**Ready-to-fly development quadcopter**

**Who needs it**
- Research groups and software firms that want to fly their own vision and autonomy code over 5G without building an aircraft.
- It sells through specialist dealers, who also repair it.

**Flight**
- 480 mm class, measured diagonally from motor to motor. In flight it stays within a 650 mm square.
- Take-off mass 1.5 kg at most. It carries 1 kg more below the frame, in a load up to 30 mm high.
- Full thrust at least 1.7 times the loaded weight.
- Hovers for 18 minutes without payload, on 140 W.

**Handling**
- Packs by hand into a case 450 x 450 x 150 mm inside.
- People will lift it by its top. Hard landings count as five times the loaded weight.

**Must work with**
- Dealers' stock 14.8 V packs with an XT60 plug.
- A processor module, 28 x 30 x 3 mm, 7 W.
- A 5G card, M.2 3052 key B, 3 W, or 8.25 W while sending.
- Front and rear stereo cameras 80 mm apart, a forward 4K camera and a tracking camera that looks 45° down.
- A satellite receiver with compass.

**Environment**
- Dry weather, 0 to 35 °C. Processor and 5G card stay below 85 °C.
- Cameras and inertial sensors get at most half of the frame's vibration in a hover.

**Making and selling**
- 300 a year. Parts and labour under US$1,500 each.
- We make circuit boards and small robots. There is money for five dedicated tools, none for a part longer than 300 mm.
- Dealers replace arms, motors and propellers with hand tools.

The designer's answer:

**What the weight asks of the rotors**

I budget 1.3 kg at take-off, so 2.3 kg with the payload, which weighs 22.6 N. Four rotors at 11 N each give 44 N, or 1.95 times that.

Hover power settles the propeller. Four 254 mm discs sweep 0.203 m². Lifting 12.8 N through them takes 65 W in theory. If half of the electrical power arrives as lift, the motors draw 129 W, and the electronics' 11 W makes 140 W. With 229 mm propellers the same sum gives 154 W, which misses the limit, so I take 254 mm. The hubs stand 334 mm apart, which leaves 80 mm between discs.

Eighteen minutes at 140 W is 42 Wh. A 3,300 mAh pack holds 49 Wh, so a seventh stays in reserve. A 2,200 mAh pack holds 33 Wh and, with the same reserve, lasts about 13 minutes even after its lower weight is counted. The larger pack weighs 320 g.

At 11 N a propeller needs about 0.2 N m at 9,000 rpm. Torque follows thrust, so hovering with payload takes 0.2 x 5.6 / 11 = 0.10 N m. The motor is a direct-drive outrunner on a 22 x 16 mm stator, good for 0.12 N m steadily and 0.2 N m at its peak. At 0.011 N m per ampere that peak is 18 A. Two 4 x 9 x 4 mm bearings carry the shaft, and a washer and circlip below them take the propeller's pull.

I buy the wound stator, and turn and mill the base, cap, flux ring and shaft here. The ring is mild steel because it carries the magnets' flux; base and cap are aluminium. The shaft is hardened stainless steel with an M6 stud, right-hand on two motors and left-hand on the others, so drive torque tightens every propeller and a hand can undo it.

**A frame that fits the case without folding**

With the propellers off, the rigid frame measures 384 mm across its motor pads. It fits the 450 mm case, so folding arms would add four hinges and their play for nothing. A one-piece frame would be routed quickly, but one broken arm would scrap it. I use four separate arms between two centre plates.

Each arm is glass-filled nylon, PA6-GF30, moulded round a 2.5 mm carbon rod and four brass inserts. We need 1,200 a year, which repays a tool. The shape is an open truss with drafted windows and a central spine. Its weakest place is a rod-locating hole 104 mm from the drone's centre. There the lift gives 11 x 136 = 1,500 N mm. The net spine, 3.2 x 9.8 mm, has a modulus of 51 mm³, so it sees about 30 MPa even if the side rails carry nothing. The arms rise 5° and the motors lean inward with them, which costs 0.4% of the thrust.

The centre plates are 1.6 mm FR4. Carbon laminate would be stiffer, but it costs more, and FR4 runs on our own board line. The skids are 3.2 mm FR4, splayed 27°, on printed PA12 brackets. A landing at five times the loaded weight puts 56 N on each skid. Its part square to the sheet is 25 N, 38 mm below the lower screws, and that bends the 33 mm of sheet left beside their holes to about 17 MPa.

The battery lies between the plates on a grip pad, under a strap. A stop further forward leaves room for a longer pack.

A makeshift payload mount could drop 1 kg on someone, so four M3 posts are screwed under the bottom plate, 62 x 45 mm apart, and the load is bolted to them. They are 5 mm long, because the power module's screws would stand 0.8 mm below 4 mm ones. The user's screws go 2.5 mm in. A landing at five times the weight pulls 49 N on the posts, 16 N on each of the rear two if the load hangs under the drone's centre. With the battery's 16 N that bends the plate to about 20 MPa, and the load dips about 2 mm.

**Keeping six cameras and one gyro together**

I could damp the cameras alone, but then they would move against the inertial sensor and the vision code would see false motion. So the computer, inertial sensor and all the cameras ride in one module of about 190 g, on four silicone dampers.

Each damper should give about 0.9 N/mm along its axis and 0.5 across. Leaning 25°, the four make 3.3 N/mm vertically, so the module bounces at 21 Hz. The rotors turn at about 81 Hz in a hover. The stiffest rocking mode, near 43 Hz, passes most, about two fifths.

Lifting the drone by this module hangs 10.9 N on the dampers, which would stretch them 3.3 mm. Their lips reach only 0.9 mm over their holes. Beside each damper I therefore let a finger of the carrier stand in an eye under the hull, where it takes over after 2 mm of stretch.

Hull and lid are printed in PA12. They have pockets, side ports and undercuts that would need costly moulds, and 300 a year would not repay them. Arms, two hands of propeller and dampers use four of the five tools. The nose plate is FR4 and holds the front cameras' faces.

**Heat, current and a compass**

One 25 mm fan serves both hot parts. It draws air through a finned sink on the 5G card, in a ridge of the lid, and blows it through a milled aluminium spreader on the processor. At 0.3 l/s, the card's 3 W warm the air by 8 K. The spreader should pass 0.22 W/K, so 7 W add 32 K. In 35 °C air the processor comes to about 75 °C. If the card sends without a break, its 8.25 W warm the air by 23 K, and the processor would settle near 90 °C. So once the processor passes 82 °C, the computer lets the card send no more than a third of the time, at the cost of slower uploads: the card then averages 4.75 W, the air warms by 13 K and the processor comes to about 80 °C.

The speed controller hangs under the tail, with a power module beside the battery. At full throttle four motors draw 72 A. The XT60 pair is rated at 60 A, or 100 A for ten seconds, so full throttle is for seconds only. The speed controller sees to that: it cuts the total to 60 A within ten seconds, which still lifts at least 1.95 x 60 / 72 = 1.6 times the loaded weight.

The battery leads are about 7 mm apart and carry 9.5 A in a hover. A compass 30 mm above them would see some 15 µT, a third of the earth's field. At 110 mm it sees about 1 µT. That calls for a mast, but a fixed one makes the drone 184 mm tall and the case has 150. The mast therefore hinges rearward, and a collar screwed down by hand locks it.

Phase leads run under each arm through a plug, antenna coax runs along the top, and flat flexes lie in open ways in the hull. All heavy leads are soldered on the bench and end in plugs.

**Putting it together**

Motors go on the arms and the arms under the top plate. The module follows, then its lid once the antenna leads are plugged in. The bottom plate gets its payload posts and then the power boards. The deck comes down onto the pegged brackets and eight screws hold it from below. The mast, skids, battery and propellers come last. To change an arm, a dealer cuts the ties on its leads, and on the right the sleeve round the antenna leads, unplugs its motor and, under the lid, its antenna, then undoes two screws above and two below. A motor has four screws and one tie, or two ties at the rear.

**What holds, and what I leave open**

- Size: met, with a 480 mm diagonal and a 588 mm square in flight.
- Case: met, 384 x 384 x 129 mm with propellers off and mast down. The propellers, 11.4 mm thick with their nuts, fit in the 21 mm above.
- Mass: 1.3 kg by estimate; to be weighed.
- Payload height: met, 34 mm below the payload posts, ahead of the motor leads at the tail. A 30 mm load keeps 4 mm off the ground.
- 1 kg payload and thrust ratio: 1.94 calculated with the motors' lean, for ten seconds at most; to be tested. After that 60 A assure only 1.6, under the 1.7 asked. This stays open: the XT60 plug is given, so I must ask the buyer how long full thrust has to last.
- 18 minutes on 140 W: calculated with no margin on power; to be tested.
- Vibration, lifting by the top and hard landings: to be tested.
- Processor and card below 85 °C: about 80 °C calculated at the processor in 35 °C air, with the card held to sending a third of the time; to be tested. Sending without a break would miss the limit by about 5 K. The buyer hasn't yet been asked whether a third is enough; if it isn't, the spreader must pass more than 7 / 27 = 0.26 W/K. The card's own sink and backing should pass 0.21 W/K, so even 8.25 W bring the card to about 74 °C.
- Battery voltage and plug, processor, card, cameras and receiver: met, with a 4S pack on an XT60, seats for the 28 x 30 x 3 mm module and the 30 x 52 mm key B card, stereo pairs 80 mm apart, a tracking camera at 45° and the compass on its mast. Packs have 30.7 mm of headroom; the dealers' other sizes must be checked against the bay.
- Dry use from 0 to 35 °C: to be tested. Only bearing shields seal anything.
- Tools: met, four, for parts up to 254 mm long.
- Repair with hand tools: met for arms, motors and propellers. The stereo cameras are bonded in before calibration, so a failed one costs a hull.
- Cost: not costed; parts and labour must be priced against the US$1,500 before release. FR4 plates, printed covers and the small number of moulds serve it.

The weakest point is heat in the speed controller and power module. Neither has a heat sink, and in still air neither bears full throttle for long. Both rely on air from the rotors, and their temperatures with full payload must be measured first. A fuse that blows on a hard climb would drop the drone, so each bridge limits its own current. That cannot stop a fire if a lead or transistor shorts, so a 100 A fuse sits on the power module, where the battery's plus lead arrives: the nearest place that holds it firmly. It carries the 72 A and opens only on a short, when the drone falls anyway. The 75 mm of lead between socket and fuse has only its insulation to protect it. It needs a sleeve against chafing, which isn't in the model yet. The XT60 plug is the only isolator. In the hull, the webs below the USB opening and the longer opening beside it are only 0.95 and 0.9 mm high. On the right they must be made higher by lowering the top of the window beneath, which has 1.7 mm to spare over its port. On the left that window passes the SIM card, so there the sills of the two openings must be raised instead; only antenna leads pass over them.

design.py (build123d, millimetres) builds the pieces and their assembly, and ends with product, the parts list, where each made piece names the folder of its shop programs. Its other words: bodies: what moves as one, the first standing still; joins: how the copies of a body hold; joints: a tree, each at 0 in the pose drawn; after: joints that move first; holds_by: the pair that keeps a setting, or hand, or load; stops: copies that meet at the end of a range; cables: drawn only; order: each copy with the way it comes from, and how far; show: about six seconds of the product at work; comes_out: pulls right out; yearly: how many are made in a year; spec: the ratings, loads, sizes and flows of such a product; drives: what moves each axis; tools: tool points with their payload; balances: it walks, flies, swims or balances. Part 1 of 3:

FILE: design.py
"""5G reference drone: a 480 mm quadcopter with a damped computer and camera module. The nose points to -y."""

import math

from build123d import *


# ---- Levels of the frame
BOARD = 1.6
BASE_Z, FOOT_Z, ROOT_Z, PAD_Z = 41, 56, 74, 88  # top of the bottom plate, arm feet, arm roots, motor pads
DECK_Z = ROOT_Z + BOARD
MOTOR_R, DIHEDRAL = 240, 5
# name, direction of the arm, sense from above (1 is anticlockwise), angle of the blades to the arm
ROTORS = [("front right", 225, 1, 75), ("rear left", 45, 1, -108), ("front left", 315, -1, -73), ("rear right", 135, -1, 115)]

# ---- Arm: x runs out from the drone's centre, z = 0 is the root's top
ARM_START, ARM_DEPTH, ARM_BEND, ARM_NECK, ARM_DRAFT = 48, 9.5, 80, 219, 1
ARM_WIDTHS = [(ARM_START, 15), (62, 19.5), (70, 19.2), (100, 13.6), (135, 11.6), (206, 10.4)]  # x, half width
PAD_R, PAD_T, PAD_BORE, PAD_EDGE, PAD_JOINT = 22, 4, 6.5, 1.5, 130  # the rim runs so many degrees each way from the tip
LEAD_WINDOW = [(9.3, 3.4), (13, 6.2), (19.5, 6.2)]  # distance from the motor's axis, half width: the motor's plug passes through it
CLIP_ROOM = (9, 1.7)  # diameter and depth of the recess in which the circlip turns
PAD_WINDOW = (13.5, 18.5, 42)  # inner radius, outer radius, degrees
RAIL, RAIL_DROP, SPINE, SPINE_RISE, RIB = 2, 0.8, 4.6, 1.3, 1.6
ROOT_WINDOWS = [[(50.5, 2.3), (59.5, 2.3), (59.5, 15), (50.5, 12)], [(61.5, 2.3), (76, 2.3), (78.3, 5.5), (61.5, 5.5)], [(68.5, 7.3), (79.5, 7.3), (84, 14), (68.5, 16.5)]]
TRUSS_START, TRUSS_PITCH, TRUSS_NODES = 67, 9.5, 17
ROOT_SCREW_R, TOP_SCREW_Y, FOOT_SCREW_Y = 64, 15.2, 9.5
INSERT_D, INSERT_L, FOOT_D = 3.5, 4, 7.4  # knurled M2.5 inserts; they stand in the mould with the rod, so the melt fills their knurl
INSERT_PIN_D = 2.9  # the tip of the pin that shuts each insert's inner end, and leaves room for the screw's tip
ROD_D, ROD_START, ROD_L, ROD_SINK, ROD_PINS, ROD_PIN_D = 2.5, 48, 160, 1.4, (104, 180), 1.4  # carbon rod in the spine
HEAD_SINK = 1.7  # the motor screws' heads lie inside the pad

# ---- Motor 2216, 880 KV: z = 0 is the pad
MOTOR_D, MOTOR_H = 27.8, 32
MOTOR_HOLES = [(9.5, 45), (8, 135), (9.5, 225), (8, 315)]  # standard 16 x 19 M3 motor foot: radius, angle
BASE_FLOOR, BASE_H, BASE_RIM_D = 4, 6.3, 25.4
SCALLOP_R, SCALLOP_AT, SCALLOP_H = 5.5, 13.3, 4.8
BEARING_BORE, BEARING_D, BEARING_W = 4, 9, 4  # bearing 684ZZ
TUBE_D, TUBE_BORE, TUBE_SHOULDER_D, BEARING_SEAT_D = 10.96, 7.6, 12.5, 8.99
STATOR_D, STATOR_BORE, STATOR_Z, STATOR_H, TEETH = 22, 11, 9.5, 16, 12
STATOR_TOP = STATOR_Z + STATOR_H
RING_Z, RING_TOP, RING_BORE = 7, 28, 25.8
MAGNETS, AIR_GAP, MAGNET_ARC = 14, 0.25, 20
COMB_D, COMB_H, COMB_NOTCH = 25.7, 2.5, 4.55  # teeth on the cap's spigot lead it into the ring, and space the magnets within 0.04 each way
COMB_Z, NOTCH_ANGLES = STATOR_TOP - COMB_H, [MAGNET_ARC / 2 + 360 * k / MAGNETS for k in range(MAGNETS)]
BALANCE_DAB = (0.8, 2, 10)  # thickness, height and degrees of the compound in the ring's skirt; drawn opposite the grub screw
SPIGOT_D, CAP_RECESS_D, CAP_HUB_D, CAP_BOSS_D, CAP_CEILING = 25.87, 24, 9, 5.4, 29.3
SPOKES, SPOKE_W, WINDOW_R, WINDOW_Z = 5, 4.4, 2.6, 28.8
WINDOW_AT = (SPOKE_W / 2 + WINDOW_R) / math.sin(math.pi / SPOKES)
GRUB_Z, GRUB_L = 30.2, 3  # M2 grub screw
JOURNAL_D, SHAFT_SEAT_D, SHAFT_END = 4, 4.04, -2.4
WASHER_T, CLIP_T, GROOVE_D, GROOVE_W = 0.5, 0.6, 3.2, 0.65  # groove for E-clip DIN 6799 3.2
COLLAR_D, COLLAR_TOP, RELIEF_D, RELIEF_TOP, STUD_D, STUD_TOP, STUD_CHAMFER = 8, 32.8, 4.6, 33.8, 6, 40.4, 0.5  # M6 propeller stud, tightened by the drive

# ---- Propeller 10 x 4.5, at the motor's heights
PROP_R, HUB_D, HUB_Z, HUB_TOP, EDGE = 127, 15, 37, 44.2, 0.8
NUT_D, NUT_CAP_D, NUT_FLATS, NUT_CAP_T, NUT_TAP, NUT_DRILL = 9.2, 11, 10, 1, 9.1, 10.6
# radius, leading edge (y, z), trailing edge (y, z), thickness
BLADE = [(4, 5.5, 41.2, -4.5, 39.2, 3.2), (9, 6.2, 41.6, -5.5, 38.4, 3.0), (14, 8, 42.1, -9.5, 36.8, 2.7), (20, 10, 42.5, -13, 35.4, 2.5), (27, 11.5, 42.7, -18.5, 33.5, 2.4),
         (33, 11.8, 42.7, -17.8, 33.9, 2.3), (42, 11.2, 42.7, -16.6, 34.7, 2.2), (80, 8.2, 42.6, -11.6, 38, 1.7), (124, 4.6, 42.5, -5.8, 41, 1.2), (PROP_R, 2.8, 42.3, -4.6, 41.2, 1.1)]
AEROFOIL = [(0, 0, 0), (0.08, 0.6, 0.3), (0.3, 1, 0.9), (0.55, 0.8, 1), (0.8, 0.4, 0.6), (1, 0, 0)]  # share of the chord, of the thickness, of the camber
CAMBER = 0.035

# ---- Centre plates, brackets and skids
TOP_CORNER, TOP_WAIST = (60.5, 35.5), 48
TOP_WINDOW = [(59, -12, 2), (59, 12, 2), (50, 7, 2), (50, -7, 2)]  # along an arm
CABLE_SLOT_X = 28
BOTTOM_OUTLINE = [(14.5, -67, 0.5), (14.5, -53.5, 2), (19, -53.5, 2), (19, -67, 0.5), (40, -67, 1), (40.5, -55.5, 3), (60, -39, 3), (60, 39, 3), (40.5, 55.5, 3), (27, 58, 4), (27, 95, 4)]
STOP_Y, STOP_H, SPACER_D = -63.5, 25, 5
SPACER_STUD = 6  # the spacers screw into the arms' feet
BRACKET_PEGS, BRACKET_PEG_HOLE, PEG_H, PEG_PLAY = [(54, -20), (54, 20)], 3.5, 1.4, 0.4
FOOT_CUP = (8, 1.6)  # width and height of the half cups that lead the arms' feet onto a bracket
STRAP_Y, STRAP_W, STRAP_T = 12, 16, 1
LEAD_SLOT = (33, 32)  # motor leads go down here
PAYLOAD_POSTS, PAYLOAD_H = [(x, y) for x in (-31, 31) for y in (-29, 16)], 5  # the load is bolted to these, clear of the power module's screws
BAR_X, BAR_Y, WEDGE_Y, WEDGE_Z = (47.5, 60), 42.5, 23, 26
SKID_X, SKID_SPLAY, SKID_T = 90.5, 27, 3.2  # the laminate's stock thickness
SKID_OUTLINE = [(84.5, 0, 14), (102.2, 8.6, 2.2), (100, 12.8, 2.2), (83, 4.6, 10), (68, 4.6, 40), (27, 16, 14), (19.5, 24.5, 12), (19.5, 61.5, 4), (9.7, 61.5, 4), (9.7, 41.5, 8)]
SKID_WINDOWS = [[(38.5, 5, 1.1), (38.5, 7.6, 1.1), (23, 10.4, 6)], [(17.5, 14.2, 1.2), (10.5, 21.2, 3)]]
SKID_HOLES, SKID_HOLE_D = [(u, v) for u in (-15, 15) for v in (38.1, 57.3)], 3.2

# ---- Power, below the top plate
BATTERY, BATTERY_Y = (44, 116, 25), 25  # 4S 3300 mAh; a longer pack reaches forward to the stop
GRIP, GRIP_Y, GRIP_RAMP = (36, 66, 1.5), 4, 3  # lifts the battery clear of the screw heads and leaves 30.7 of headroom
ESC_Y, ESC_SIZE, ESC_HOLES, ESC_DROP = 67, 44, 30.5, 14  # standard 30.5 mm hole square
ESC_PAD_R, ESC_PAD_PITCH, ESC_EDGES, ESC_SUPPLY = 19.9, 5, (0, 180, -90, 90), (18.9, 9.7)  # phase pads, each rotor's edge, supply pads
ESC_SOCKET = (-9.2, 9.2, 225)  # x, y, turn
HEAVY_LEAD_D, PHASE_LEAD_D, FEED_LEAD_D = 3.2, 1.6, 1.1  # plated holes for 12, 18 and 20 AWG
ESC_Z = BASE_Z - 2 * BOARD - ESC_DROP
POWER_AT, POWER_SIZE, POWER_HOLES, POWER_LIFT = (-36, -16), (20, 60), [(0, -26), (0, 26)], 4
POWER_PAD, FEED_PADS = (5.6, 20), [(8, y) for y in (15, 12.6, 10.2, 7.8)]  # pads of the heavy leads, and of the computer's lead
POWER_Z = BASE_Z + POWER_LIFT
FUSE, FUSE_AT = (10, 12, 5), (0.5, -6)  # on the power module, behind the pad of the battery's plus lead
RECEIVER_AT, RECEIVER = (36, -12), (18, 26, 7)
XT60, XT60_NOSE, XT60_GRIP, XT60_POLE = (8, 16, 15.6), 7, 10, 3.6  # standard XT60 housing, plus at its flat side; the plug's grip includes its lead cover
XT60_AT, XT60_YAW = (-59, 12, 64.5), 120  # the battery's pair hangs outside the top plate, facing out
ESC_XT60_AT = (-29.5, 29, 54)  # the speed controller's pair
GH_H, GH_MATED, PORT_H, SH_H = 7.3, 7.2, 4.25, 6.3  # JST GH upright with its plug; GH lying, with its plug, and its height; SH upright with its plug
MOTOR_PLUG_X, MOTOR_PLUG = 176, (27, 11, 5)
ANTENNAS = {"front": (76, 82, 22), "rear": (78, 120, 21)}  # start on the arm, length, width
ANTENNA_FEEDS = {"front": (94, -6), "rear": (128, 7)}  # x, y on the arm where the coax is soldered to the strip
ANTENNA_T, TIE_W, TIE_T = 0.8, 2.5, 0.9

# ---- Dampers and their carriers
DAMPER_LEAN = 25
DAMPER_SEATS = [(38.4, -43, 85.4), (34, 37.3, 88.2)]
DAMPER_NECK, DAMPER_FOOT, DAMPER_WAIST, DAMPER_BORE, DAMPER_LIP = 6.6, 7.2, 9, 2.6, 0.9  # the neck stands in the hull, the foot in the carrier; a lip reaches so far over each hole
DAMPER_WALL = 0.5
FLANGE_T, WEB_T, WAIST_H, LUG_T, LUG_D = 1.2, 2.5, 3.2, 6, 11.5
CARRIER_ROWS = [(-50, 38.4, 85.4), (-43, 38.4, 85.7), (-36, 38.4, 85.2), (-20, 37.6, 80), (-3, 37, 78.4), (12, 36.2, 80.6), (24, 34.8, 85.8), (31, 34, 88.2), (37, 34, 88.5), (44, 34, 87.7)]  # y, middle of the top (x, z)
CARRIER_SCREWS, CARRIER_FOOT_T, CARRIER_END_R = [(43.7, -11), (43.7, 11)], 1.8, 7
# Catches: beside each damper a finger of the carrier stands free in an eye under the hull. It takes the load after 2 mm of travel, before a lip can slip
CATCHES, CATCH_PLAY, CATCH_SAG = [(-43, 83.5), (35, 85.5)], 2, 0.6  # y, z of each finger; more play above it, for the module's weight
FINGER, EYE_X, EYE_WALL = (3.4, 3, 18), (21, 24), 2  # width, height and x of the tip

# ---- Module
NOSE_Y, NOSE_TOP, NOSE_BOTTOM, NOSE_RADII = -79, 106, 68, (71, 92, 5.5)  # radii of the top, the bottom and the tips
NOSE_SEAT = NOSE_Y + BOARD
NOSE_ROWS = [(-78.6, 1.3), (-74.5, 1.3), (-69.5, 0.5), (-65, -2.5)]  # y, how much larger than the nose plate
STEREO_X, STEREO_Z, COLOUR_Z = 40, 84.3, 99.8
STEREO_SCREWS = [(45.5, STEREO_Z), (36.3, STEREO_Z + 5.2), (36.3, STEREO_Z - 5.2)]
MOUNT_SCREW, MOUNT_T, TRACKING_AT = (8.6, 71.2), 2, (-84.5, 77.5)
CAMERA, COLOUR_CAMERA = (6.2, 3.5, 6), (8.5, 4.5, 7.4)  # body width, body depth, lens diameter
CUSHION, CUSHION_GAP, CUSHION_RISE = (6, 6, 1), 0.7, 1.2  # foam that presses each camera onto its plate
CAMERA_PLAY, BOND_LINE, GLUE_WAY_D = 0.2, 0.1, 1.2  # round a camera's body: loose, or bonded with epoxy before the pair is calibrated
FLEX_WINDOW, FLEX_WINDOW_Z = (10, 7), 82  # passes the tracking camera and its plug through the nose plate
REAR_WAY_Y, REAR_WAY_Z, REAR_WAY_W = 26.9, (97.6, 100), 1.2  # open channel for each rear flex
PILOT_D, CLEAR_D = 1.5, 2.2  # for thread-forming screws 1.9
HULL_ROWS = [(-70, 29, 89.5), (-60, 26, 89.5), (-48, 25, 90.5), (-20, 25, 91), (10, 25, 91), (28, 24.8, 91), (41, 24.5, 92)]  # y, half width, underside
HULL_RIM = [(-68, 105.7), (-22, 109.2), (28, 104.3)]  # an arc: y, z
BAY_X, BAY_Y, BAY_FLOOR = 21, (-66.6, 20), 92.3
FLANK_SCOOP = (26, -10, 91.5, 60, 1.8)  # x, y, z of the hull's lower edge; radius and depth of the arch in it
TIP_RECESS, NOSE_RIB_X, CHEEK_RIB = (4, -70.5), 21.5, (3.2, 25.3, 92.3)  # diameter and floor behind each tip screw; ribs on the nose; diameter, x, z of the rib from lug to nose
LUG_FAIRING = [(-43, 25.5, 90.6, 5.5, 2.8), (-34, 24.5, 90, 5, 3.3), (-26, 23.5, 89.8, 3.8, 3.2), (-20, 22.6, 90.8, 2.2, 2.2), (-16, 22.2, 92.6, 0.6, 0.6)]  # y, x, z, half width, half height
HORN = [(30, 91.6), (30, 101.6), (41.5, 100.6, 2), (46.5, 86, 0.6), (40, 90)]  # y, z of the pointed tail inside each rear lug
HORN_FLANK, TAIL_NOTCH = [(23.5, 29), (23.5, 38), (27, 47)], [(13, BAY_Y[1] - 1), (14, BAY_Y[1] + 8), (24.7, 48)]  # x, y of its outer and its inner side
LUG_PIT = (1, 40)  # diameter of the small hole in each rear lug, and its angle from the side
EAR_Y, EAR_Z, EAR_R, EAR_SCREW, CLAMP_T = 29.5, 102, 8, 5.4, 1.5
EAR_NECK = [(22, 97.6, 6, 7.6), (27, 97.8, 5.6, 6.8), (32, 99.4, 6.2, 6), (36, 101.4, 7.2, 5.8), (39, 102, 7.6, 5.6)]  # x, z, half height, depth
LID_X, LID_WALL, LID_NOTCH = 23, 1.4, [(9, 18), (14, 28)]
LID_ROWS = [(-69, 107, 106.8), (-57, 111.3, 108.3), (-42, 114, 109.8), (-25, 114.8, 110.5), (-8, 114.2, 110.2), (8, 112.2, 108.8), (19, 109.3, 107.2), (29, 106.3, 105.4)]  # y, crown, edge
RIDGE_Z, RIDGE_Y, RIDGE_HALF, RIDGE_WALL, RIDGE_BLEND, TAIL_BLEND = 119, (-51, 9), 4, 1.2, 3, 6
RIDGE_HOLES, INTAKE_FLOOR = [(4.5, 115.4), (-1.5, 115.4)], 112.2  # y, z of the holes across the ridge's tail
DUCT_END = -4.7  # a wall closes the duct here, ahead of the tail's pocket and holes
LID_SCREW, LID_SCREW_Z, LID_SIDE_SCREW = (18.2, 23.4), 106.4, (23, -58.3, 101.2)
SINK_CLEAR_D = 2.4  # ISO 273 medium for M2: the printed lid's four holes meet the sink's drilled ones
SINK_SCREWS, SINK_SCREW_Z, SINK_BOSS = [(x, y) for x in (-10, 10) for y in (-38.6, -10.6)], 113.2, (4.6, 3.1, 1.6)  # foot radius, top radius, height

# ---- Inside the module
MAIN_Z, MAIN_T, MAIN_X, MAIN_Y, STACK_H, CARRIER_T = 92.8, 1.2, 20.5, (-64, 19.5), 6, 1
MAIN_TAB = (12.6, 28)  # half width and end of the tab that holds the cables' sockets in the hull's open rear notch
MAIN_TOP = MAIN_Z + MAIN_T
MODEM_BOARD_Z, MODEM_BOARD_Y = MAIN_TOP + STACK_H, (-66.3, -6.8)
MODEM_BOARD_TOP = MODEM_BOARD_Z + CARRIER_T
PROCESSOR, PROCESSOR_Y, PROCESSOR_GAP, PROCESSOR_PAD = (28, 30, 3), 3, 0.35, (26, 28, 0.5)
# The fan draws 0.3 l/s against 43 Pa, 0.25 of it through the modem's sink, and blows it through the processor's cooler.
# The cooler: 15 slots give 3,400 mm2 of wall and 91 mm2 of outlet. That is 0.22 W/K, so the processor's 7 W need 32 K over air that the modem has warmed by 8
SPREADER_Y, SPREADER_SIZE, SPREADER_CHANNEL, SPREADER_EAR_T, SPREADER_BODY = 5.5, (41, 23.8, 7.8), 28.6, 2.5, 30.6
SPREADER_EAR, SPREADER_TONGUE = (4, 2.2, 1), 5.6  # half width, radii at its root and tip; how far the base reaches forward under the modem carrier
FIN_SLOT, FIN_PITCH, FIN_DEPTH, FIN_SLOTS = 1, 1.5, 3.5, 15
FAN, FAN_SCREWS, FAN_SCREW_SINK, FAN_POST = (25, 6), [(-10, -10), (10, 10)], 1.8, 4  # standard 20 mm hole square
FAN_Z = MAIN_TOP + SPREADER_SIZE[2]
SHROUD_X, SHROUD_Y, SHROUD_Z = (12.9, 14.1), (-45, 17.5), 105.4  # two ribs under the lid part the intake's air from the cooler's exhaust
STACK_SCREWS, SPREADER_SCREWS = [(x, y) for x in (-17.8, 17.8) for y in (-51, -10.5)], [(-17.8, SPREADER_Y), (17.8, SPREADER_Y)]
MODEM, MODEM_Y, MODEM_LIFT, MODEM_SHIELD = (30, 52, 0.8), -35.5, 1.5, 1.5  # M.2 3052, key B
MODEM_EDGE_Y = MODEM_Y - MODEM[1] / 2
MODEM_KEY_X, MODEM_PEGS = 5.625, [(10, 1.75, 1.1), (-10, 1.75, 1.6)]  # M.2 key B socket; x, y from the card's edge and diameter of its peg holes
MODEM_COAX = [(x, MODEM[1] / 2 - 2.3) for x in (-11, -5.5, 5.5, 11)]  # MHF4 sockets
MODEM_PAD, MODEM_PAD_Y = (24, 26, 1), -28.6  # putty that flows to any gap from 0.5 to 1.5 and keeps no load; a firm pad of the same outline backs the card
MODEM_SCREW_Y, STANDOFF_D, STANDOFF_HOLE = MODEM_Y + MODEM[1] / 2, 4.4, 3
SINK_Z = MODEM_BOARD_TOP + MODEM_LIFT + MODEM[2] + MODEM_SHIELD + MODEM_PAD[2]
# The sink's fins fill the duct: 4,000 mm2 of wall round 83 mm2 of way. That is 0.18 W/K, and the backing adds 0.03: the modem's 3 W need 14 K, its 8.25 W while it sends 39 K
SINK_SIZE, SINK_Y, SINK_BASE, SINK_SLOT, SINK_PITCH, SINK_SLOTS = (25, 38, 5.3), -26.3, 2, 1.5, 2.5, 7
SINK_STEPS = [(5, 9.7), (2.5, 11.6)]  # half width and height of the taller fins
REAR_SOCKETS = {"drives": (7, -6), "satellite": (6, 6.7)}  # lying JST GH sockets under the tab: ways, x
FEED_SOCKET, FEED_SOCKET_X = (12.1, 7.7, 2), -5.3  # Molex Pico-Lock 2.0, on the tab
CAMERA_SOCKETS = {"front pair": (10, -60.5), "nose": (-0.5, -60.5), "rear pair": (7.2, 23.5)}
PORT_X, PORT_Y, USB_Y, SPARE_PORT_Y, CARD_Y, SIM_Y = -19.7, -34.8, -42.5, -27, -21.8, -27.5
CARD_Z, SIM_Z, CARD_SLOT = MAIN_TOP + 0.8, MODEM_BOARD_Z - 0.8, 13.5  # middle of each card; the microSD's slot is 11 mm and a fingernail's play wide
USB, USB_X, USB_RECESS = (5, 7.5, 2.7), -20.9, (11.5, 9.2, 1)  # standard micro-B socket, its mouth; room for the largest standard plug, 10.6 x 8.5, and its floor from the mouth
USB_WINDOW, USB_WINDOW_Z = (10.5, 3.5), 102.7  # its sill leaves a web of 0.95 over the window below
STACK_AT, STACK_SIZE, FAN_SOCKET, WIFI_SOCKET = (-4.5, -38), (4, 14), (17.7, 15.2), (17.6, -3.6)

# ---- Mast: z = 0 is the top plate
MAST_AT = (-9, 41.5)
MAST_FLANGE_D, MAST_FLANGE_T, FORK_D, FORK_TOP, FORK_SLOT, FORK_FLOOR = 13, 2, 9, 11.5, 3.1, 4.95  # fork
FOOT_PEGS, FOOT_PEG_D, FOOT_PEG_HOLE = [(-5, 0), (5, 0)], 2, 2.1  # clock the foot, and take the collar's torque off its screw
MAST_KEY_HOLE = 7  # in the bottom plate, for the mast's screw and its key
PIN_Z, PIN_D, PIN_L, PIN_SEAT_D = 9, 2, 8, 1.98
KNUCKLE_D, KNUCKLE_PITCH, TONGUE_T, TONGUE_R, KNUCKLE_SHOULDER, KNUCKLE_TOP = 8, 1.25, 3, 4, 14.3, 29.4  # M8
SLEEVE_BORE, SLEEVE_STEP, SLEEVE_WAIST, SLEEVE_TOP_D, SLEEVE_TOP, SLEEVE_TURNS = 9.1, 14.5, 19, 10, 29, 10
MAST_D, MAST_FROM, MAST_TO = 3.96, 20, 89
HEAD_Z, HEAD_TOP, HEAD_D, HEAD_T, HEAD_CONE = 83, 92.4, 28, 1.4, (7, 13)
HEAD_GRUB_Z = HEAD_Z + 4
HEAD_SPOT_D, HEAD_SPOT_R = 3, 4.5  # spot face on the cone, where the grub screw's drill starts
HEAD_HOLES = [(-10, 0, 2.5), (10, 0, 3.2)]  # x, y, diameter: unequal, so that the compass goes on one way only
PUCK_R, PUCK_SEAM, PUCK_H, PUCK_WALL, PUCK_BOARD_R, PUCK_BOARD_Z = 25, 7, 16, 1.4, 21, 6
PUCK_GROOVE, PUCK_GROOVE_ANGLES = (1, 0.5, 20), (210, 330)  # width, depth, and the radius at which it begins
PUCK_SCREW_R, PUCK_SCREW_ANGLES, PUCK_SCREW_Z = 17.5, (30, 150, 270), 3.4
PATCH, PUCK_LEADS_Y = (20, 4), 17
MAST_TIE_Z, MAST_CABLE_D, CABLE_PINCH = 67, 4, 0.4


# ---------------------------------------------------------------- Sketches and places

def outline(points, plane=Plane.XY):
    """A face through corners (u, v) or (u, v, radius), facing along the plane's normal."""
    if sum(a[0] * b[1] - b[0] * a[1] for a, b in zip(points, [*points[1:], points[0]])) < 0:
        points = points[::-1]
    with BuildSketch(plane) as sketch:
        Polygon(*[p[:2] for p in points], align=None)
        for u, v, radius in (p for p in points if len(p) == 3):
            fillet(sketch.vertices().sort_by_distance((u, v, 0))[0], radius)
    return sketch.sketch


def symmetric(half):
    return [*half, *[(-p[0], *p[1:]) for p in reversed(half) if p[0]]]


def polar(radius, degrees):
    return radius * math.cos(math.radians(degrees)), radius * math.sin(math.radians(degrees))


def across(y):
    """The plane across the drone at y, with u = x and v = z, facing forward."""
    return Plane.XZ.offset(-y)


def rod(d, z0, z1, mode=Mode.ADD):
    """A cylinder along z at each of the current locations."""
    with Locations((0, 0, (z0 + z1) / 2)):
        Cylinder(d / 2, abs(z1 - z0), mode=mode)


def block(x0, x1, y0, y1, z0, z1, mode=Mode.ADD):
    with Locations(((x0 + x1) / 2, (y0 + y1) / 2, (z0 + z1) / 2)):
        Box(abs(x1 - x0), abs(y1 - y0), abs(z1 - z0), mode=mode)


def turned(profile):
    """A round piece from its half section (radius, z)."""
    with BuildPart() as part:
        revolve(outline(profile, Plane.XZ), Axis.Z)
    return part.part


def peg(d, z):
    """A peg with a lead-in, hanging from z."""
    return turned([(0, z - PEG_H), (d / 2 - 0.4, z - PEG_H), (d / 2, z - PEG_H + 0.4), (d / 2, z), (0, z)])


def arm_line(x):
    """Height of the pad's plane over the root's top."""
    return PAD_Z - ROOT_Z - (MOTOR_R - x) * math.tan(math.radians(DIHEDRAL))


def arm_belly(x):
    """Height of the arm's underside."""
    if x >= ARM_NECK:
        return arm_line(x) - PAD_T
    return -ARM_DEPTH + max(x - ARM_BEND, 0) * (arm_line(ARM_NECK) - PAD_T + ARM_DEPTH) / (ARM_NECK - ARM_BEND)


def arm_half_width(x):
    (x0, w0), (x1, w1) = next((pair for pair in zip(ARM_WIDTHS, ARM_WIDTHS[1:]) if x <= pair[1][0]), ARM_WIDTHS[-2:])
    return w0 + (w1 - w0) * (x - x0) / (x1 - x0)


def on_arm(x, lift=0):
    """A place in the pad's plane, in the arm's coordinates."""
    return Pos(x, 0, arm_line(x)) * Rot(0, -DIHEDRAL, 0) * Pos(0, 0, lift)


def root_holes(y):
    """Where the four arms' pairs of root screws fall in the plan."""
    return [tuple((Rot(0, 0, angle) * Pos(ROOT_SCREW_R, side * y)).position)[:2] for _, angle, _, _ in ROTORS for side in (-1, 1)]


def skid_place(side):
    """The inner face of the skid on that side: x along the runner, y up the leg, z outward."""
    return Rot(0, 0, 90 * side) * Pos(0, -SKID_X, 0) * Rot(90 - SKID_SPLAY, 0, 0)


def damper_place(seat, side=1):
    return Pos(side * seat[0], seat[1], seat[2]) * Rot(0, -side * DAMPER_LEAN, 0)


def facing(x, y, z, way):
    """A place whose z points along way."""
    return Plane((x, y, z), z_dir=way).location


FORWARD, REARWARD, DOWN = (0, -1, 0), (0, 1, 0), (0, 0, -1)
FLIP = Rot(180, 0, 0)
INSERT_PLACES = [place for side in (-1, 1) for place in (Pos(ROOT_SCREW_R, side * TOP_SCREW_Y), Pos(ROOT_SCREW_R, side * FOOT_SCREW_Y, FOOT_Z - ROOT_Z) * FLIP)]  # in an arm
TRACKING_PLACE = Pos(0, *TRACKING_AT) * Rot(135, 0, 0)  # looks 45 degrees down
ESC_PLACE = Pos(0, ESC_Y, ESC_Z) * Rot(0, 0, 135)
ESC_POSTS = [(x, ESC_Y + y) for x, y in (polar(ESC_HOLES / math.sqrt(2), 90 * k) for k in range(4))]
ESC_LEADS = [(*ESC_SUPPLY, HEAVY_LEAD_D), (*ESC_SUPPLY[::-1], HEAVY_LEAD_D), *[(*tuple(Vector(ESC_PAD_R, ESC_PAD_PITCH * k).rotate(Axis.Z, edge))[:2], PHASE_LEAD_D) for edge in ESC_EDGES for k in (-1, 0, 1)]]
POWER_LEADS = [(u * POWER_PAD[0], v * POWER_PAD[1], HEAVY_LEAD_D) for v in (-1, 1) for u in (1, -1)]
XT60_PLACE, ESC_XT60_PLACE = Pos(*XT60_AT) * Rot(0, 0, XT60_YAW), Pos(*ESC_XT60_AT)
POWER_POSTS = [(POWER_AT[0] + x, POWER_AT[1] + y) for x, y in POWER_HOLES]


# ---------------------------------------------------------------- Frame

def arm_plan():
    """The arm seen from above, at its underside."""
    joint = (MOTOR_R + polar(PAD_R, PAD_JOINT)[0], polar(PAD_R, PAD_JOINT)[1])
    with BuildSketch(Plane.XY.offset(-ARM_DEPTH - 0.5)) as plan:
        with BuildLine():
            for side in (-1, 1):
                start, shoulder, flare, waist, slim, neck, pad = [(x, side * y) for x, y in (*ARM_WIDTHS, joint)]
                Polyline(start, shoulder, flare)
                ThreePointArc(flare, waist, slim)
                TangentArc(neck, pad, tangent=Line(slim, neck) % 1)
            ThreePointArc((pad[0], -pad[1]), (MOTOR_R + PAD_R, 0), pad)
            Line(start, (start[0], -start[1]))
        make_face()
    return plan.sketch


def truss_window(node, side):
    """The triangle between three nodes of the truss, less the ribs."""
    xs = [TRUSS_START + TRUSS_PITCH * k for k in (node - 1, node, node + 1)]
    inner, outer = (SPINE - RIB) / 2, RAIL + 0.3 - RIB / 2
    corners = [(x, side * (inner if (node + k) % 2 == 0 else arm_half_width(x) - outer)) for k, x in enumerate(xs)]
    with BuildSketch(Plane.XY.offset(arm_line(xs[2]) + SPINE_RISE + 0.5)) as window:
        add(outline(corners))
        offset(amount=-RIB / 2, kind=Kind.INTERSECTION)
        fillet(window.vertices(), 0.8)
    return window.sketch


def pad_window(angle):
    inner, outer, span = PAD_WINDOW
    with BuildSketch(Plane((MOTOR_R, 0, arm_line(MOTOR_R) + 2.5)).rotated((0, 0, angle))) as window:
        Circle(outer)
        Circle(inner, mode=Mode.SUBTRACT)
        add(outline([(0, 0), polar(2 * outer, -span / 2), polar(2 * outer, span / 2)]), mode=Mode.INTERSECT)
        fillet(window.vertices(), 1.8)
    return window.sketch


def pad_edge():
    """Rounds the top of the pad's rim."""
    r = PAD_R - 0.25
    with BuildPart() as edge:
        with BuildSketch(Plane.XZ.rotated((0, 0, 1 - PAD_JOINT))):
            with Locations((r, 0.1)):
                Rectangle(2 * PAD_EDGE, 2 * PAD_EDGE)
            with Locations((r - PAD_EDGE, 0.1 - PAD_EDGE)):
                Circle(PAD_EDGE, mode=Mode.SUBTRACT)
        revolve(axis=Axis.Z, revolution_arc=2 * (PAD_JOINT - 1))
    return edge.part


def head_pockets():
    """Room for the motor screws' heads: drawn along z, with floors square to the screws."""
    with BuildPart() as pockets:
        with Locations([(on_arm(MOTOR_R, HEAD_SINK - PAD_T - 2) * Pos(*polar(*hole))).position for hole in MOTOR_HOLES]):
            Cone(3.25, 3.1, 6)
        with Locations(on_arm(MOTOR_R, HEAD_SINK - PAD_T)):
            block(-20, 20, -20, 20, 0, 5, Mode.SUBTRACT)
    return pockets.part


def insert_pin():
    """The tapered hole from an insert's inner end through to the arm's far face."""
    r, length = INSERT_PIN_D / 2, ROOT_Z - FOOT_Z
    return turned([(0, -INSERT_L), (r, -INSERT_L), (r + length * math.tan(math.radians(ARM_DRAFT)), -INSERT_L - length), (0, -INSERT_L - length)])


def make_arm():
    """Trussed arm with a raised spine, a ring pad for the motor and two feet at the root."""
    tip, foot_z = MOTOR_R + PAD_R + 1, FOOT_Z - ROOT_Z
    rise = ARM_BEND + RAIL_DROP / math.tan(math.radians(DIHEDRAL))
    side_view = [(ARM_START - 1, 0), (rise, 0), (ARM_NECK - 12, arm_line(ARM_NECK - 12) - RAIL_DROP), (ARM_NECK, arm_line(ARM_NECK)), (tip, arm_line(tip)),
                 *[(x, arm_belly(x)) for x in (tip, ARM_NECK, ARM_BEND, ARM_START - 1)]]
    ridge = [(71, -0.3), (ARM_BEND - 2, arm_line(ARM_BEND - 2) + SPINE_RISE), *[(x, arm_line(x) + SPINE_RISE) for x in (100, 135, 206)], (223, arm_line(223) - 0.3)]
    with BuildPart() as arm:
        extrude(arm_plan(), amount=28, taper=ARM_DRAFT)
        extrude(outline(side_view, Plane.XZ), amount=PAD_R + 2, both=True, mode=Mode.INTERSECT)
        with Locations(on_arm(MOTOR_R)):
            add(pad_edge(), mode=Mode.SUBTRACT)
        loft([outline(symmetric([(arm_half_width(x) - 1.4, top - 3), (arm_half_width(x) - 1.4, top - SPINE_RISE - RAIL_DROP - 0.2), (SPINE / 2 - 0.3, top)]), Plane.YZ.offset(x)) for x, top in ridge], ruled=True)
        extrude([face for node in range(2, TRUSS_NODES - 1) for side in (-1, 1) for face in truss_window(node, side).faces()], amount=-16, taper=ARM_DRAFT, mode=Mode.SUBTRACT)
        root_windows = [[(x, side * y, 1) for x, y in corners] for side in (-1, 1) for corners in ROOT_WINDOWS]
        extrude([outline(w, Plane.XY.offset(2)).face() for w in root_windows], amount=-14, taper=ARM_DRAFT, mode=Mode.SUBTRACT)
        for side in (-1, 1):  # feet and their gussets
            with Locations((ROOT_SCREW_R, side * FOOT_SCREW_Y, (foot_z - ARM_DEPTH + 0.4) / 2)):
                Cone(FOOT_D / 2, FOOT_D / 2 + 0.2, 0.4 - ARM_DEPTH - foot_z)
            loft([outline([(ROOT_SCREW_R + 2, side * FOOT_SCREW_Y + s * w) for s in (-1, 1)] + [(x, side * FOOT_SCREW_Y + s * w) for s in (1, -1)], Plane.XY.offset(z))
                  for x, w, z in ((73, 1.1, foot_z + 0.5), (78, 1.2, foot_z + 5), (88, 1.3, 1.5 - ARM_DEPTH))], ruled=True)
        with Locations(INSERT_PLACES):
            rod(INSERT_D, -INSERT_L, 0, Mode.SUBTRACT)
            add(insert_pin(), mode=Mode.SUBTRACT)
        extrude([pad_window(60 * k).face() for k in range(-2, 3)], amount=-10, taper=ARM_DRAFT, mode=Mode.SUBTRACT)
        lead_window = [(MOTOR_R - x, side * y, 1.5) for side in (-1, 1) for x, y in LEAD_WINDOW[::side]]
        extrude(outline(lead_window, Plane.XY.offset(arm_line(MOTOR_R))), amount=-8, taper=ARM_DRAFT, mode=Mode.SUBTRACT)
        with Locations(on_arm(MOTOR_R, -1).position):
            Cone(PAD_BORE / 2 - 0.05, PAD_BORE / 2 + 0.1, 8, mode=Mode.SUBTRACT)
        with Locations(on_arm(MOTOR_R)):
            Cone(CLIP_ROOM[0] / 2 - 0.2, CLIP_ROOM[0] / 2 + 0.2, 2 * CLIP_ROOM[1], mode=Mode.SUBTRACT)
        with Locations([(on_arm(MOTOR_R, -1) * Pos(*polar(*hole))).position for hole in MOTOR_HOLES]):
            Cylinder(1.75, 6, mode=Mode.SUBTRACT)
        add(head_pockets(), mode=Mode.SUBTRACT)
        with Locations(on_arm(ROD_START, -ROD_SINK) * Rot(0, 90, 0)):
            rod(ROD_D, -1, ROD_L, Mode.SUBTRACT)
        for x in ROD_PINS:  # left by the pins that hold the rod in the mould
            with Locations((x, 0)):
                rod(ROD_PIN_D, arm_belly(x) - 1, arm_line(x) + 2, Mode.SUBTRACT)
    return arm.part


def make_top_plate():
    a, b = TOP_CORNER
    with BuildPart() as plate:
        with BuildSketch() as sketch:
            with BuildLine():
                for k in range(4):
                    turn = [Vector(p).rotate(Axis.Z, 90 * k) for p in ((a, -b), (TOP_WAIST, 0), (a, b), (b, a))]
                    ThreePointArc(*turn[:3])
                    Line(*turn[2:])
            make_face()
            fillet(sketch.vertices(), 2)
            with PolarLocations(0, 4, 45):
                add(outline(TOP_WINDOW), mode=Mode.SUBTRACT)
            with PolarLocations(CABLE_SLOT_X, 4):  # cable ways under the module
                SlotOverall(26, 8, rotation=90, mode=Mode.SUBTRACT)
            Circle(10, mode=Mode.SUBTRACT)
            with Locations(*root_holes(TOP_SCREW_Y), *[(side * x, y) for x, y in CARRIER_SCREWS for side in (-1, 1)]):
                Circle(2.7 / 2, mode=Mode.SUBTRACT)
            with Locations(MAST_AT):
                Circle(3.2 / 2, mode=Mode.SUBTRACT)
                with Locations(FOOT_PEGS):
                    Circle(FOOT_PEG_HOLE / 2, mode=Mode.SUBTRACT)
        extrude(amount=BOARD)
    return plate.part


def make_bottom_plate():
    with BuildPart() as plate:
        with BuildSketch():
            add(outline(symmetric(BOTTOM_OUTLINE)))
            with Locations((0, -42.5)):
                RectangleRounded(20, 16, 5, mode=Mode.SUBTRACT)
            with Locations((0, STRAP_Y)), GridLocations(BATTERY[0] + STRAP_T, 0, 2, 1):
                RectangleRounded(3, STRAP_W + 3, 1, mode=Mode.SUBTRACT)
            with Locations((0, LEAD_SLOT[1])), GridLocations(2 * LEAD_SLOT[0], 0, 2, 1):
                RectangleRounded(16, 20, 3, mode=Mode.SUBTRACT)
            with Locations(*root_holes(FOOT_SCREW_Y)):
                Circle(2.7 / 2, mode=Mode.SUBTRACT)
            with Locations((0, STOP_Y), *ESC_POSTS, *POWER_POSTS, *PAYLOAD_POSTS):
                Circle(3.2 / 2, mode=Mode.SUBTRACT)
            with Locations([(side * x, y) for side in (-1, 1) for x, y in BRACKET_PEGS]):
                Circle(BRACKET_PEG_HOLE / 2, mode=Mode.SUBTRACT)
            with Locations(MAST_AT):
                Circle(MAST_KEY_HOLE / 2, mode=Mode.SUBTRACT)
            with Locations([(side * x, y) for side in (-1, 1) for x, y in ((23.5, STOP_Y), (30, STOP_Y), (36.5, STOP_Y), (26, -37), (26, -30))]):
                Circle(1.25, mode=Mode.SUBTRACT)
        extrude(amount=BOARD)
    return plate.part


def make_leg_bracket():
    """Spaces the bottom plate from two arm feet and carries a skid on its sloping face."""
    slope = math.tan(math.radians(SKID_SPLAY))
    inner = BAR_X[1] + 0.3
    wedge = [(BAR_X[1] - 1, FOOT_Z), (SKID_X - FOOT_Z * slope, FOOT_Z, 1), (SKID_X - WEDGE_Z * slope, WEDGE_Z, 1), (69, WEDGE_Z), (inner + 2, 32), (inner, BASE_Z - BOARD), (inner, BASE_Z), (BAR_X[1] - 1, BASE_Z)]
    with BuildPart() as bracket:
        extrude(outline([(x, y, 3) for x, y in ((BAR_X[0], -BAR_Y), (BAR_X[1], -BAR_Y), (BAR_X[1], BAR_Y), (BAR_X[0], BAR_Y))], Plane.XY.offset(BASE_Z)), amount=FOOT_Z - BASE_Z)
        extrude(outline(wedge, Plane.XZ), amount=WEDGE_Y, both=True)
        with BuildSketch(Plane.YZ.offset(BAR_X[0])):  # lightening pockets
            with Locations((0, (BASE_Z + FOOT_Z) / 2)), GridLocations(22, 0, 3, 1):
                RectangleRounded(20, 10, 2)
        extrude(amount=9, mode=Mode.SUBTRACT)
        with Locations(BRACKET_PEGS):
            add(peg(BRACKET_PEG_HOLE - PEG_PLAY, BASE_Z))
        width, high = FOOT_CUP
        for x, y in (p for p in root_holes(FOOT_SCREW_Y) if p[0] > BAR_X[0]):
            with Locations((x, y)):
                block(-width / 2, width / 2, -math.copysign(2.4, y), -math.copysign(6, y), FOOT_Z, FOOT_Z + high)
                with Locations((0, 0, FOOT_Z + high / 2)):
                    Cone(FOOT_D / 2 + 0.25, FOOT_D / 2 + 0.9, high, mode=Mode.SUBTRACT)
                rod(2.9, BASE_Z, FOOT_Z, Mode.SUBTRACT)
        with Locations(skid_place(1)), Locations(SKID_HOLES):
            rod(2.3, -7.5, 0, Mode.SUBTRACT)
    return bracket.part


def make_skid():
    with BuildPart() as skid:
        with BuildSketch():
            add(outline(symmetric(SKID_OUTLINE)))
            for window in SKID_WINDOWS:
                add(outline(symmetric(window)), mode=Mode.SUBTRACT)
            with Locations(SKID_HOLES):
                Circle(SKID_HOLE_D / 2, mode=Mode.SUBTRACT)
        extrude(amount=SKID_T)
    return skid.part


# ---------------------------------------------------------------- Motor and propeller

def make_motor_base():
    """Cross foot with a rim, and the tube that carries both bearings and the stator."""
    r, seat, tube = MOTOR_D / 2, BEARING_SEAT_D / 2, TUBE_D / 2
    with BuildPart() as base:
        add(turned([(seat + 0.2, 0), (r - 0.3, 0), (r, 0.3), (r, BASE_H), (BASE_RIM_D / 2, BASE_H), (BASE_RIM_D / 2, BASE_FLOOR), (TUBE_SHOULDER_D / 2, BASE_FLOOR), (TUBE_SHOULDER_D / 2, STATOR_Z),
                    (tube, STATOR_Z), (tube, STATOR_TOP - 0.3), (tube - 0.3, STATOR_TOP), (seat + 0.2, STATOR_TOP), (seat, STATOR_TOP - 0.2), (seat, STATOR_TOP - BEARING_W),
                    (TUBE_BORE / 2, STATOR_TOP - BEARING_W), (TUBE_BORE / 2, BEARING_W), (seat, BEARING_W), (seat, 0.2)]))
        with PolarLocations(SCALLOP_AT, 4):
            rod(2 * SCALLOP_R, 0, SCALLOP_H, Mode.SUBTRACT)
        with Locations([polar(*hole) for hole in MOTOR_HOLES]):
            rod(3, 0, BASE_FLOOR, Mode.SUBTRACT)
    return base.part


def make_bell_cap():
    """Five spokes between a hub on the shaft and a spigot in the flux ring; the spigot ends in a comb for the magnets."""
    r, bore = MOTOR_D / 2, BEARING_BORE / 2
    with BuildPart() as cap:
        add(turned([(bore, STATOR_TOP), (CAP_BOSS_D / 2, STATOR_TOP), (CAP_BOSS_D / 2, STATOR_TOP + 0.6), (CAP_HUB_D / 2, STATOR_TOP + 0.6), (CAP_HUB_D / 2, CAP_CEILING), (CAP_RECESS_D / 2, CAP_CEILING),
                    (CAP_RECESS_D / 2, COMB_Z), (COMB_D / 2 - 0.3, COMB_Z), (COMB_D / 2, COMB_Z + 0.3), (COMB_D / 2, STATOR_TOP), (SPIGOT_D / 2, STATOR_TOP + 0.3), (SPIGOT_D / 2, RING_TOP),
                    (r, RING_TOP), (r, MOTOR_H - 0.6), (r - 0.6, MOTOR_H), (bore + 0.3, MOTOR_H), (bore, MOTOR_H - 0.3)]))
        with BuildSketch(Plane.XY.offset(COMB_Z)):
            with PolarLocations(CAP_RECESS_D / 2, MAGNETS, NOTCH_ANGLES[0]):
                Rectangle(2, COMB_NOTCH)
        extrude(amount=COMB_H, mode=Mode.SUBTRACT)
        apex = SPOKE_W / 2 / math.sin(math.pi / SPOKES)
        flank = polar(r + 4, 180 / SPOKES)
        with BuildSketch(Plane.XY.offset(WINDOW_Z)):
            with PolarLocations(0, SPOKES):
                add(outline([(apex, 0, WINDOW_R), (apex + flank[0], -flank[1]), (apex + flank[0], flank[1])]))
        extrude(amount=MOTOR_H - WINDOW_Z, mode=Mode.SUBTRACT)
        with Locations(facing(0, 0, GRUB_Z, (1, 0, 0))):
            rod(2, 0, WINDOW_AT, Mode.SUBTRACT)
    return cap.part


def make_flux_ring():
    r, bore = MOTOR_D / 2, RING_BORE / 2
    return turned([(bore, RING_Z), (r, RING_Z), (r, RING_TOP), (bore + 0.2, RING_TOP), (bore, RING_TOP - 0.2)])


def make_shaft():
    """Journal, press seat, collar and M6 stud; the two hands differ only in the thread."""
    r, seat, groove = JOURNAL_D / 2, SHAFT_SEAT_D / 2, -WASHER_T - GROOVE_W
    return turned([(0, SHAFT_END), (r - 0.3, SHAFT_END), (r, SHAFT_END + 0.3), (r, groove), (GROOVE_D / 2, groove), (GROOVE_D / 2, -WASHER_T), (r, -WASHER_T), (r, STATOR_TOP + 0.3), (seat, STATOR_TOP + 0.8),
                   (seat, MOTOR_H), (COLLAR_D / 2, MOTOR_H), (COLLAR_D / 2, COLLAR_TOP), (RELIEF_D / 2, COLLAR_TOP), (RELIEF_D / 2, RELIEF_TOP), (STUD_D / 2, RELIEF_TOP), (STUD_D / 2, STUD_TOP - STUD_CHAMFER),
                   (STUD_D / 2 - STUD_CHAMFER, STUD_TOP), (0, STUD_TOP)])


def nut_blank():
    """The nut's outside: a round body, and a hexagon cap whose corners are turned off."""
    with BuildPart() as blank:
        with BuildSketch(Plane.XY.offset(HUB_TOP)):
            Circle(NUT_CAP_D / 2)
            RegularPolygon(NUT_FLATS / 2, 6, major_radius=False, mode=Mode.INTERSECT)
        extrude(amount=-NUT_CAP_T)
        rod(NUT_D, COLLAR_TOP, HUB_TOP - NUT_CAP_T)
    return blank.part


def make_hub_nut():
    """Capped M6 nut, knurled where the propeller is moulded round it."""
    with BuildPart() as nut:
        add(nut_blank())
        chamfer(nut.edges().sort_by(Axis.Z)[0], 0.2)
        rod(5, COLLAR_TOP, COLLAR_TOP + NUT_DRILL, Mode.SUBTRACT)
        rod(STUD_D, COLLAR_TOP, COLLAR_TOP + NUT_TAP, Mode.SUBTRACT)
    return nut.part


def blade_line(row, face):
    """Points (y, z) from the leading to the trailing edge: face 1 is the top, -1 the underside, 0 the camber line."""
    _, y0, z0, y1, z1, thick = row
    return [(y0 + (y1 - y0) * s, z0 + (z1 - z0) * s + CAMBER * (y0 - y1) * arch + face * (EDGE + (thick - EDGE) * full) / 2) for s, full, arch in AEROFOIL]


def blade_section(row):
    top, under = blade_line(row, 1), blade_line(row, -1)
    with BuildSketch(Plane.YZ.offset(row[0])) as section:
        with BuildLine():
            Spline(top)
            Line(top[-1], under[-1])
            Spline(under[::-1])
            Line(under[0], top[0])
        make_face()
    return section.sketch

def make_propeller(sense=1):
    with BuildPart() as blade:
        loft([blade_section(row) for row in BLADE], ruled=True)
    with BuildPart() as propeller:
        add(turned([(0, HUB_Z), (HUB_D / 2 - 0.2, HUB_Z, 0.8), (HUB_D / 2, (HUB_Z + HUB_TOP) / 2), (HUB_D / 2 - 0.2, HUB_TOP, 0.5), (0, HUB_TOP)]))
        with PolarLocations(0, 2):
            add(blade.part)
        add(nut_blank(), mode=Mode.SUBTRACT)
        if sense < 0:
            mirror(about=Plane.XZ, mode=Mode.REPLACE)
    return propeller.part


def make_stator():
    with BuildPart() as stator:
        with BuildSketch(Plane.XY.offset(STATOR_Z)):
            Circle(STATOR_D / 2)
            Circle(STATOR_D / 2 - 0.8, mode=Mode.SUBTRACT)
            with PolarLocations(STATOR_D / 2, TEETH, 180 / TEETH):
                Rectangle(3, 1.2, mode=Mode.SUBTRACT)
            with PolarLocations(8.5, TEETH):
                Rectangle(4, 1.6)
            Circle(6.8)
            Circle(STATOR_BORE / 2, mode=Mode.SUBTRACT)
        extrude(amount=STATOR_H)
    return stator.part


def make_winding():
    """Twelve coils and the ring of their links."""
    with BuildPart() as coil:
        with BuildSketch(Plane.YZ.offset(7)):
            with Locations((0, STATOR_Z + STATOR_H / 2)):
                SlotOverall(STATOR_H + 4.2, 3.5, rotation=90)
                Rectangle(1.6, STATOR_H, mode=Mode.SUBTRACT)
        extrude(amount=3)
    with BuildPart() as winding:
        with PolarLocations(0, TEETH):
            add(coil.part)
        add(turned([(7.5, STATOR_Z - 2.5), (9.5, STATOR_Z - 2.5), (9.5, STATOR_Z - 1.5), (7.5, STATOR_Z - 1.5)]))
    return winding.part


def make_magnet():
    inner, outer = STATOR_D / 2 + AIR_GAP, RING_BORE / 2 - 0.03
    with BuildPart() as magnet:
        revolve(outline([(inner, STATOR_Z), (outer, STATOR_Z), (outer, STATOR_TOP), (inner, STATOR_TOP)], Plane.XZ), Axis.Z, MAGNET_ARC)
    return magnet.part


def make_balance_dab():
    thick, high, span = BALANCE_DAB
    outer, low = RING_BORE / 2, RING_Z + 0.2
    with BuildPart() as dab:
        revolve(outline([(outer - thick, low, 0.5), (outer, low), (outer, low + high), (outer - thick, low + high, 0.5)], Plane.XZ.rotated((0, 0, 180 - span / 2))), Axis.Z, span)
    return dab.part


# ---------------------------------------------------------------- Dampers and module

def damper_barrel(inset):
    """Half section of a damper's barrel, or with an inset of the room inside it."""
    low, high = (DAMPER_FOOT / 2, 0), (DAMPER_NECK / 2, WAIST_H)
    with BuildSketch(Plane.XZ) as section:
        with BuildLine():
            ThreePointArc(low, (DAMPER_WAIST / 2, 0.45 * WAIST_H), high)
            Polyline(high, (-inset, WAIST_H), (-inset, 0), low)
        make_face()
        offset(amount=-inset)
    return section.sketch


def damper_room(beyond=0):
    """The hollow of a damper, run on past both its ends by beyond."""
    with BuildPart() as room:
        revolve(damper_barrel(DAMPER_WALL), Axis.Z)
        rod(DAMPER_FOOT - 2 * DAMPER_LIP, -WEB_T - FLANGE_T - beyond, WAIST_H / 2)
        rod(DAMPER_BORE, 0, WAIST_H + LUG_T + FLANGE_T + beyond)
    return room.part


def make_damper():
    """A foot in the carrier, a neck in the hull's lug, and between them, from z = 0, a thin barrel that gives."""
    foot, neck, low, top = DAMPER_FOOT / 2, DAMPER_NECK / 2, -WEB_T - FLANGE_T, WAIST_H + LUG_T
    with BuildPart() as damper:
        add(turned([(0, low), (foot + DAMPER_LIP, low, 0.8), (foot + DAMPER_LIP, -WEB_T), (foot, -WEB_T), (foot, 0), (0, 0)]))
        revolve(damper_barrel(0), Axis.Z)
        add(turned([(0, WAIST_H), (neck, WAIST_H), (neck, top), (neck + DAMPER_LIP, top), (neck + DAMPER_LIP, top + FLANGE_T, 0.8), (0, top + FLANGE_T)]))
        add(damper_room(), mode=Mode.SUBTRACT)
    return damper.part


def make_carrier(side=1):
    """Saddle-shaped beam whose raised, rounded ends each take a damper and carry a finger."""
    lean, flange = math.tan(math.radians(DAMPER_LEAN)), DAMPER_FOOT + 2 * DAMPER_LIP
    front, rear = CARRIER_ROWS[0][0], CARRIER_ROWS[-1][0]
    with BuildPart() as carrier:
        loft([outline([(x - 5.6, DECK_Z - 4), (x + 7.8, DECK_Z - 4), (x + 6.8, z + 6.8 * lean, 2), (x - 5.4, z - 5.4 * lean, 1)], across(y)) for y, x, z in CARRIER_ROWS])
        extrude(outline([(front, 95), (front, 78.8), (front + 10, DECK_Z), (rear - 19, DECK_Z), (rear - 10, 78.2), (rear, 82), (rear, 95)], Plane.YZ), amount=60, mode=Mode.INTERSECT)
        with BuildSketch(Plane.XY.offset(DECK_Z)):
            for (x, _, _), end in zip(DAMPER_SEATS, (front, rear)):
                with Locations((x + 1, end)):
                    Rectangle(3 * CARRIER_END_R, 2 * CARRIER_END_R)
                    with Locations((0, -math.copysign(CARRIER_END_R + 0.4, end))):
                        Circle(CARRIER_END_R, mode=Mode.SUBTRACT)
        extrude(amount=20, mode=Mode.SUBTRACT)
        width, high, tip = FINGER
        for (x, _, seat_z), (y, z) in zip(DAMPER_SEATS, CATCHES):
            root, top, under = EYE_X[1] + CATCH_PLAY, z + high / 2, z - high / 2
            finger = [(tip, under, 0.8), (root, under), (root + 1.5, under - 3.5), (x - 4, under - 3.5), (x - 4, seat_z - 2.6), (root, top), (tip, top, 0.8)]
            extrude(outline(finger, across(y)), amount=width / 2, both=True)
        extrude(outline([(38, -18), (47.3, -15, 3), (47.3, 15, 3), (38, 18)], Plane.XY.offset(DECK_Z)), amount=CARRIER_FOOT_T)
        with Locations(CARRIER_SCREWS):
            rod(2.8, DECK_Z, DECK_Z + CARRIER_FOOT_T, Mode.SUBTRACT)
            rod(5.4, DECK_Z + CARRIER_FOOT_T, 95, Mode.SUBTRACT)
        with Locations([damper_place(seat) for seat in DAMPER_SEATS]):
            rod(DAMPER_WAIST + 0.6, 0, 3, Mode.SUBTRACT)
            rod(DAMPER_FOOT, -WEB_T, 0, Mode.SUBTRACT)
            rod(flange + 0.4, -WEB_T - FLANGE_T - 0.4, -WEB_T, Mode.SUBTRACT)
        for seat in DAMPER_SEATS:  # the flange is pulled through from below
            with BuildSketch(Plane(damper_place(seat)).offset(-WEB_T - FLANGE_T - 0.3)):
                Circle(flange / 2)
            extrude(amount=14, dir=DOWN, mode=Mode.SUBTRACT)
        if side < 0:
            mirror(about=Plane.YZ, mode=Mode.REPLACE)
    return carrier.part


def oval(grow, plane):
    """The nose plate's outline, larger all round by grow."""
    top, bottom, tip = NOSE_RADII
    with BuildSketch(plane) as sketch:
        with Locations((0, NOSE_TOP - top)):
            Circle(top + grow)
        with Locations((0, NOSE_BOTTOM + bottom)):
            Circle(bottom + grow, mode=Mode.INTERSECT)
        fillet(sketch.vertices(), tip + grow)
    return sketch.sketch


def above_rim():
    """Seen from the side: all that lies above the seam between hull and lid."""
    first, _, last = HULL_RIM
    with BuildSketch(Plane.YZ) as sketch:
        with BuildLine():
            ThreePointArc(*HULL_RIM)
            Polyline(last, (last[0] + 2, last[1] - 0.4), (last[0] + 14, last[1] - 7.5), (last[0] + 14, 125), (first[0], 125), first)
        make_face()
    return sketch.sketch


def camera_pocket(camera, play=CAMERA_PLAY):
    """At each of the current locations: room behind z = 0 for a camera's body and its cushion."""
    half = camera[0] / 2 + play
    block(-half, half, -half, half, -camera[1] - CUSHION_GAP, 0, Mode.SUBTRACT)


def nail_scoop(radius, x, y, z):
    """A dish in the hull's side, with its floor at x."""
    with Locations((x + math.copysign(radius, x), y, z)):
        Sphere(radius, mode=Mode.SUBTRACT)


def ear_neck(x, z, high, deep):
    """A section of the stalk between the hull and an ear: round in front, flat behind."""
    with BuildSketch(Plane.YZ.offset(x)) as section:
        with BuildLine():
            back = EAR_Y - 0.2
            Polyline((back - 2, z - high), (back, z - high), (back, z + high), (back - 2, z + high))
            ThreePointArc((back - 2, z + high), (back - deep, z), (back - 2, z - high))
        make_face()
    return section.sketch


def fairing_section(y, x, z, half_width, half_height):
    with BuildSketch(across(y)) as section:
        with Locations((x, z)):
            Ellipse(half_width, half_height)
    return section.sketch


def catch_eye(y, z, wall):
    """Seen from the side: the window round a carrier's finger, or with a wall the loop that hangs from the hull."""
    half, reach = FINGER[0] / 2 + CATCH_PLAY + wall, FINGER[1] / 2 + CATCH_PLAY
    top = BAY_FLOOR if wall else z + reach + CATCH_SAG
    return outline([(y + u, v, 0.8 + wall / 2) for u, v in ((-half, z - reach - wall), (half, z - reach - wall), (half, top), (-half, top))], Plane.YZ)
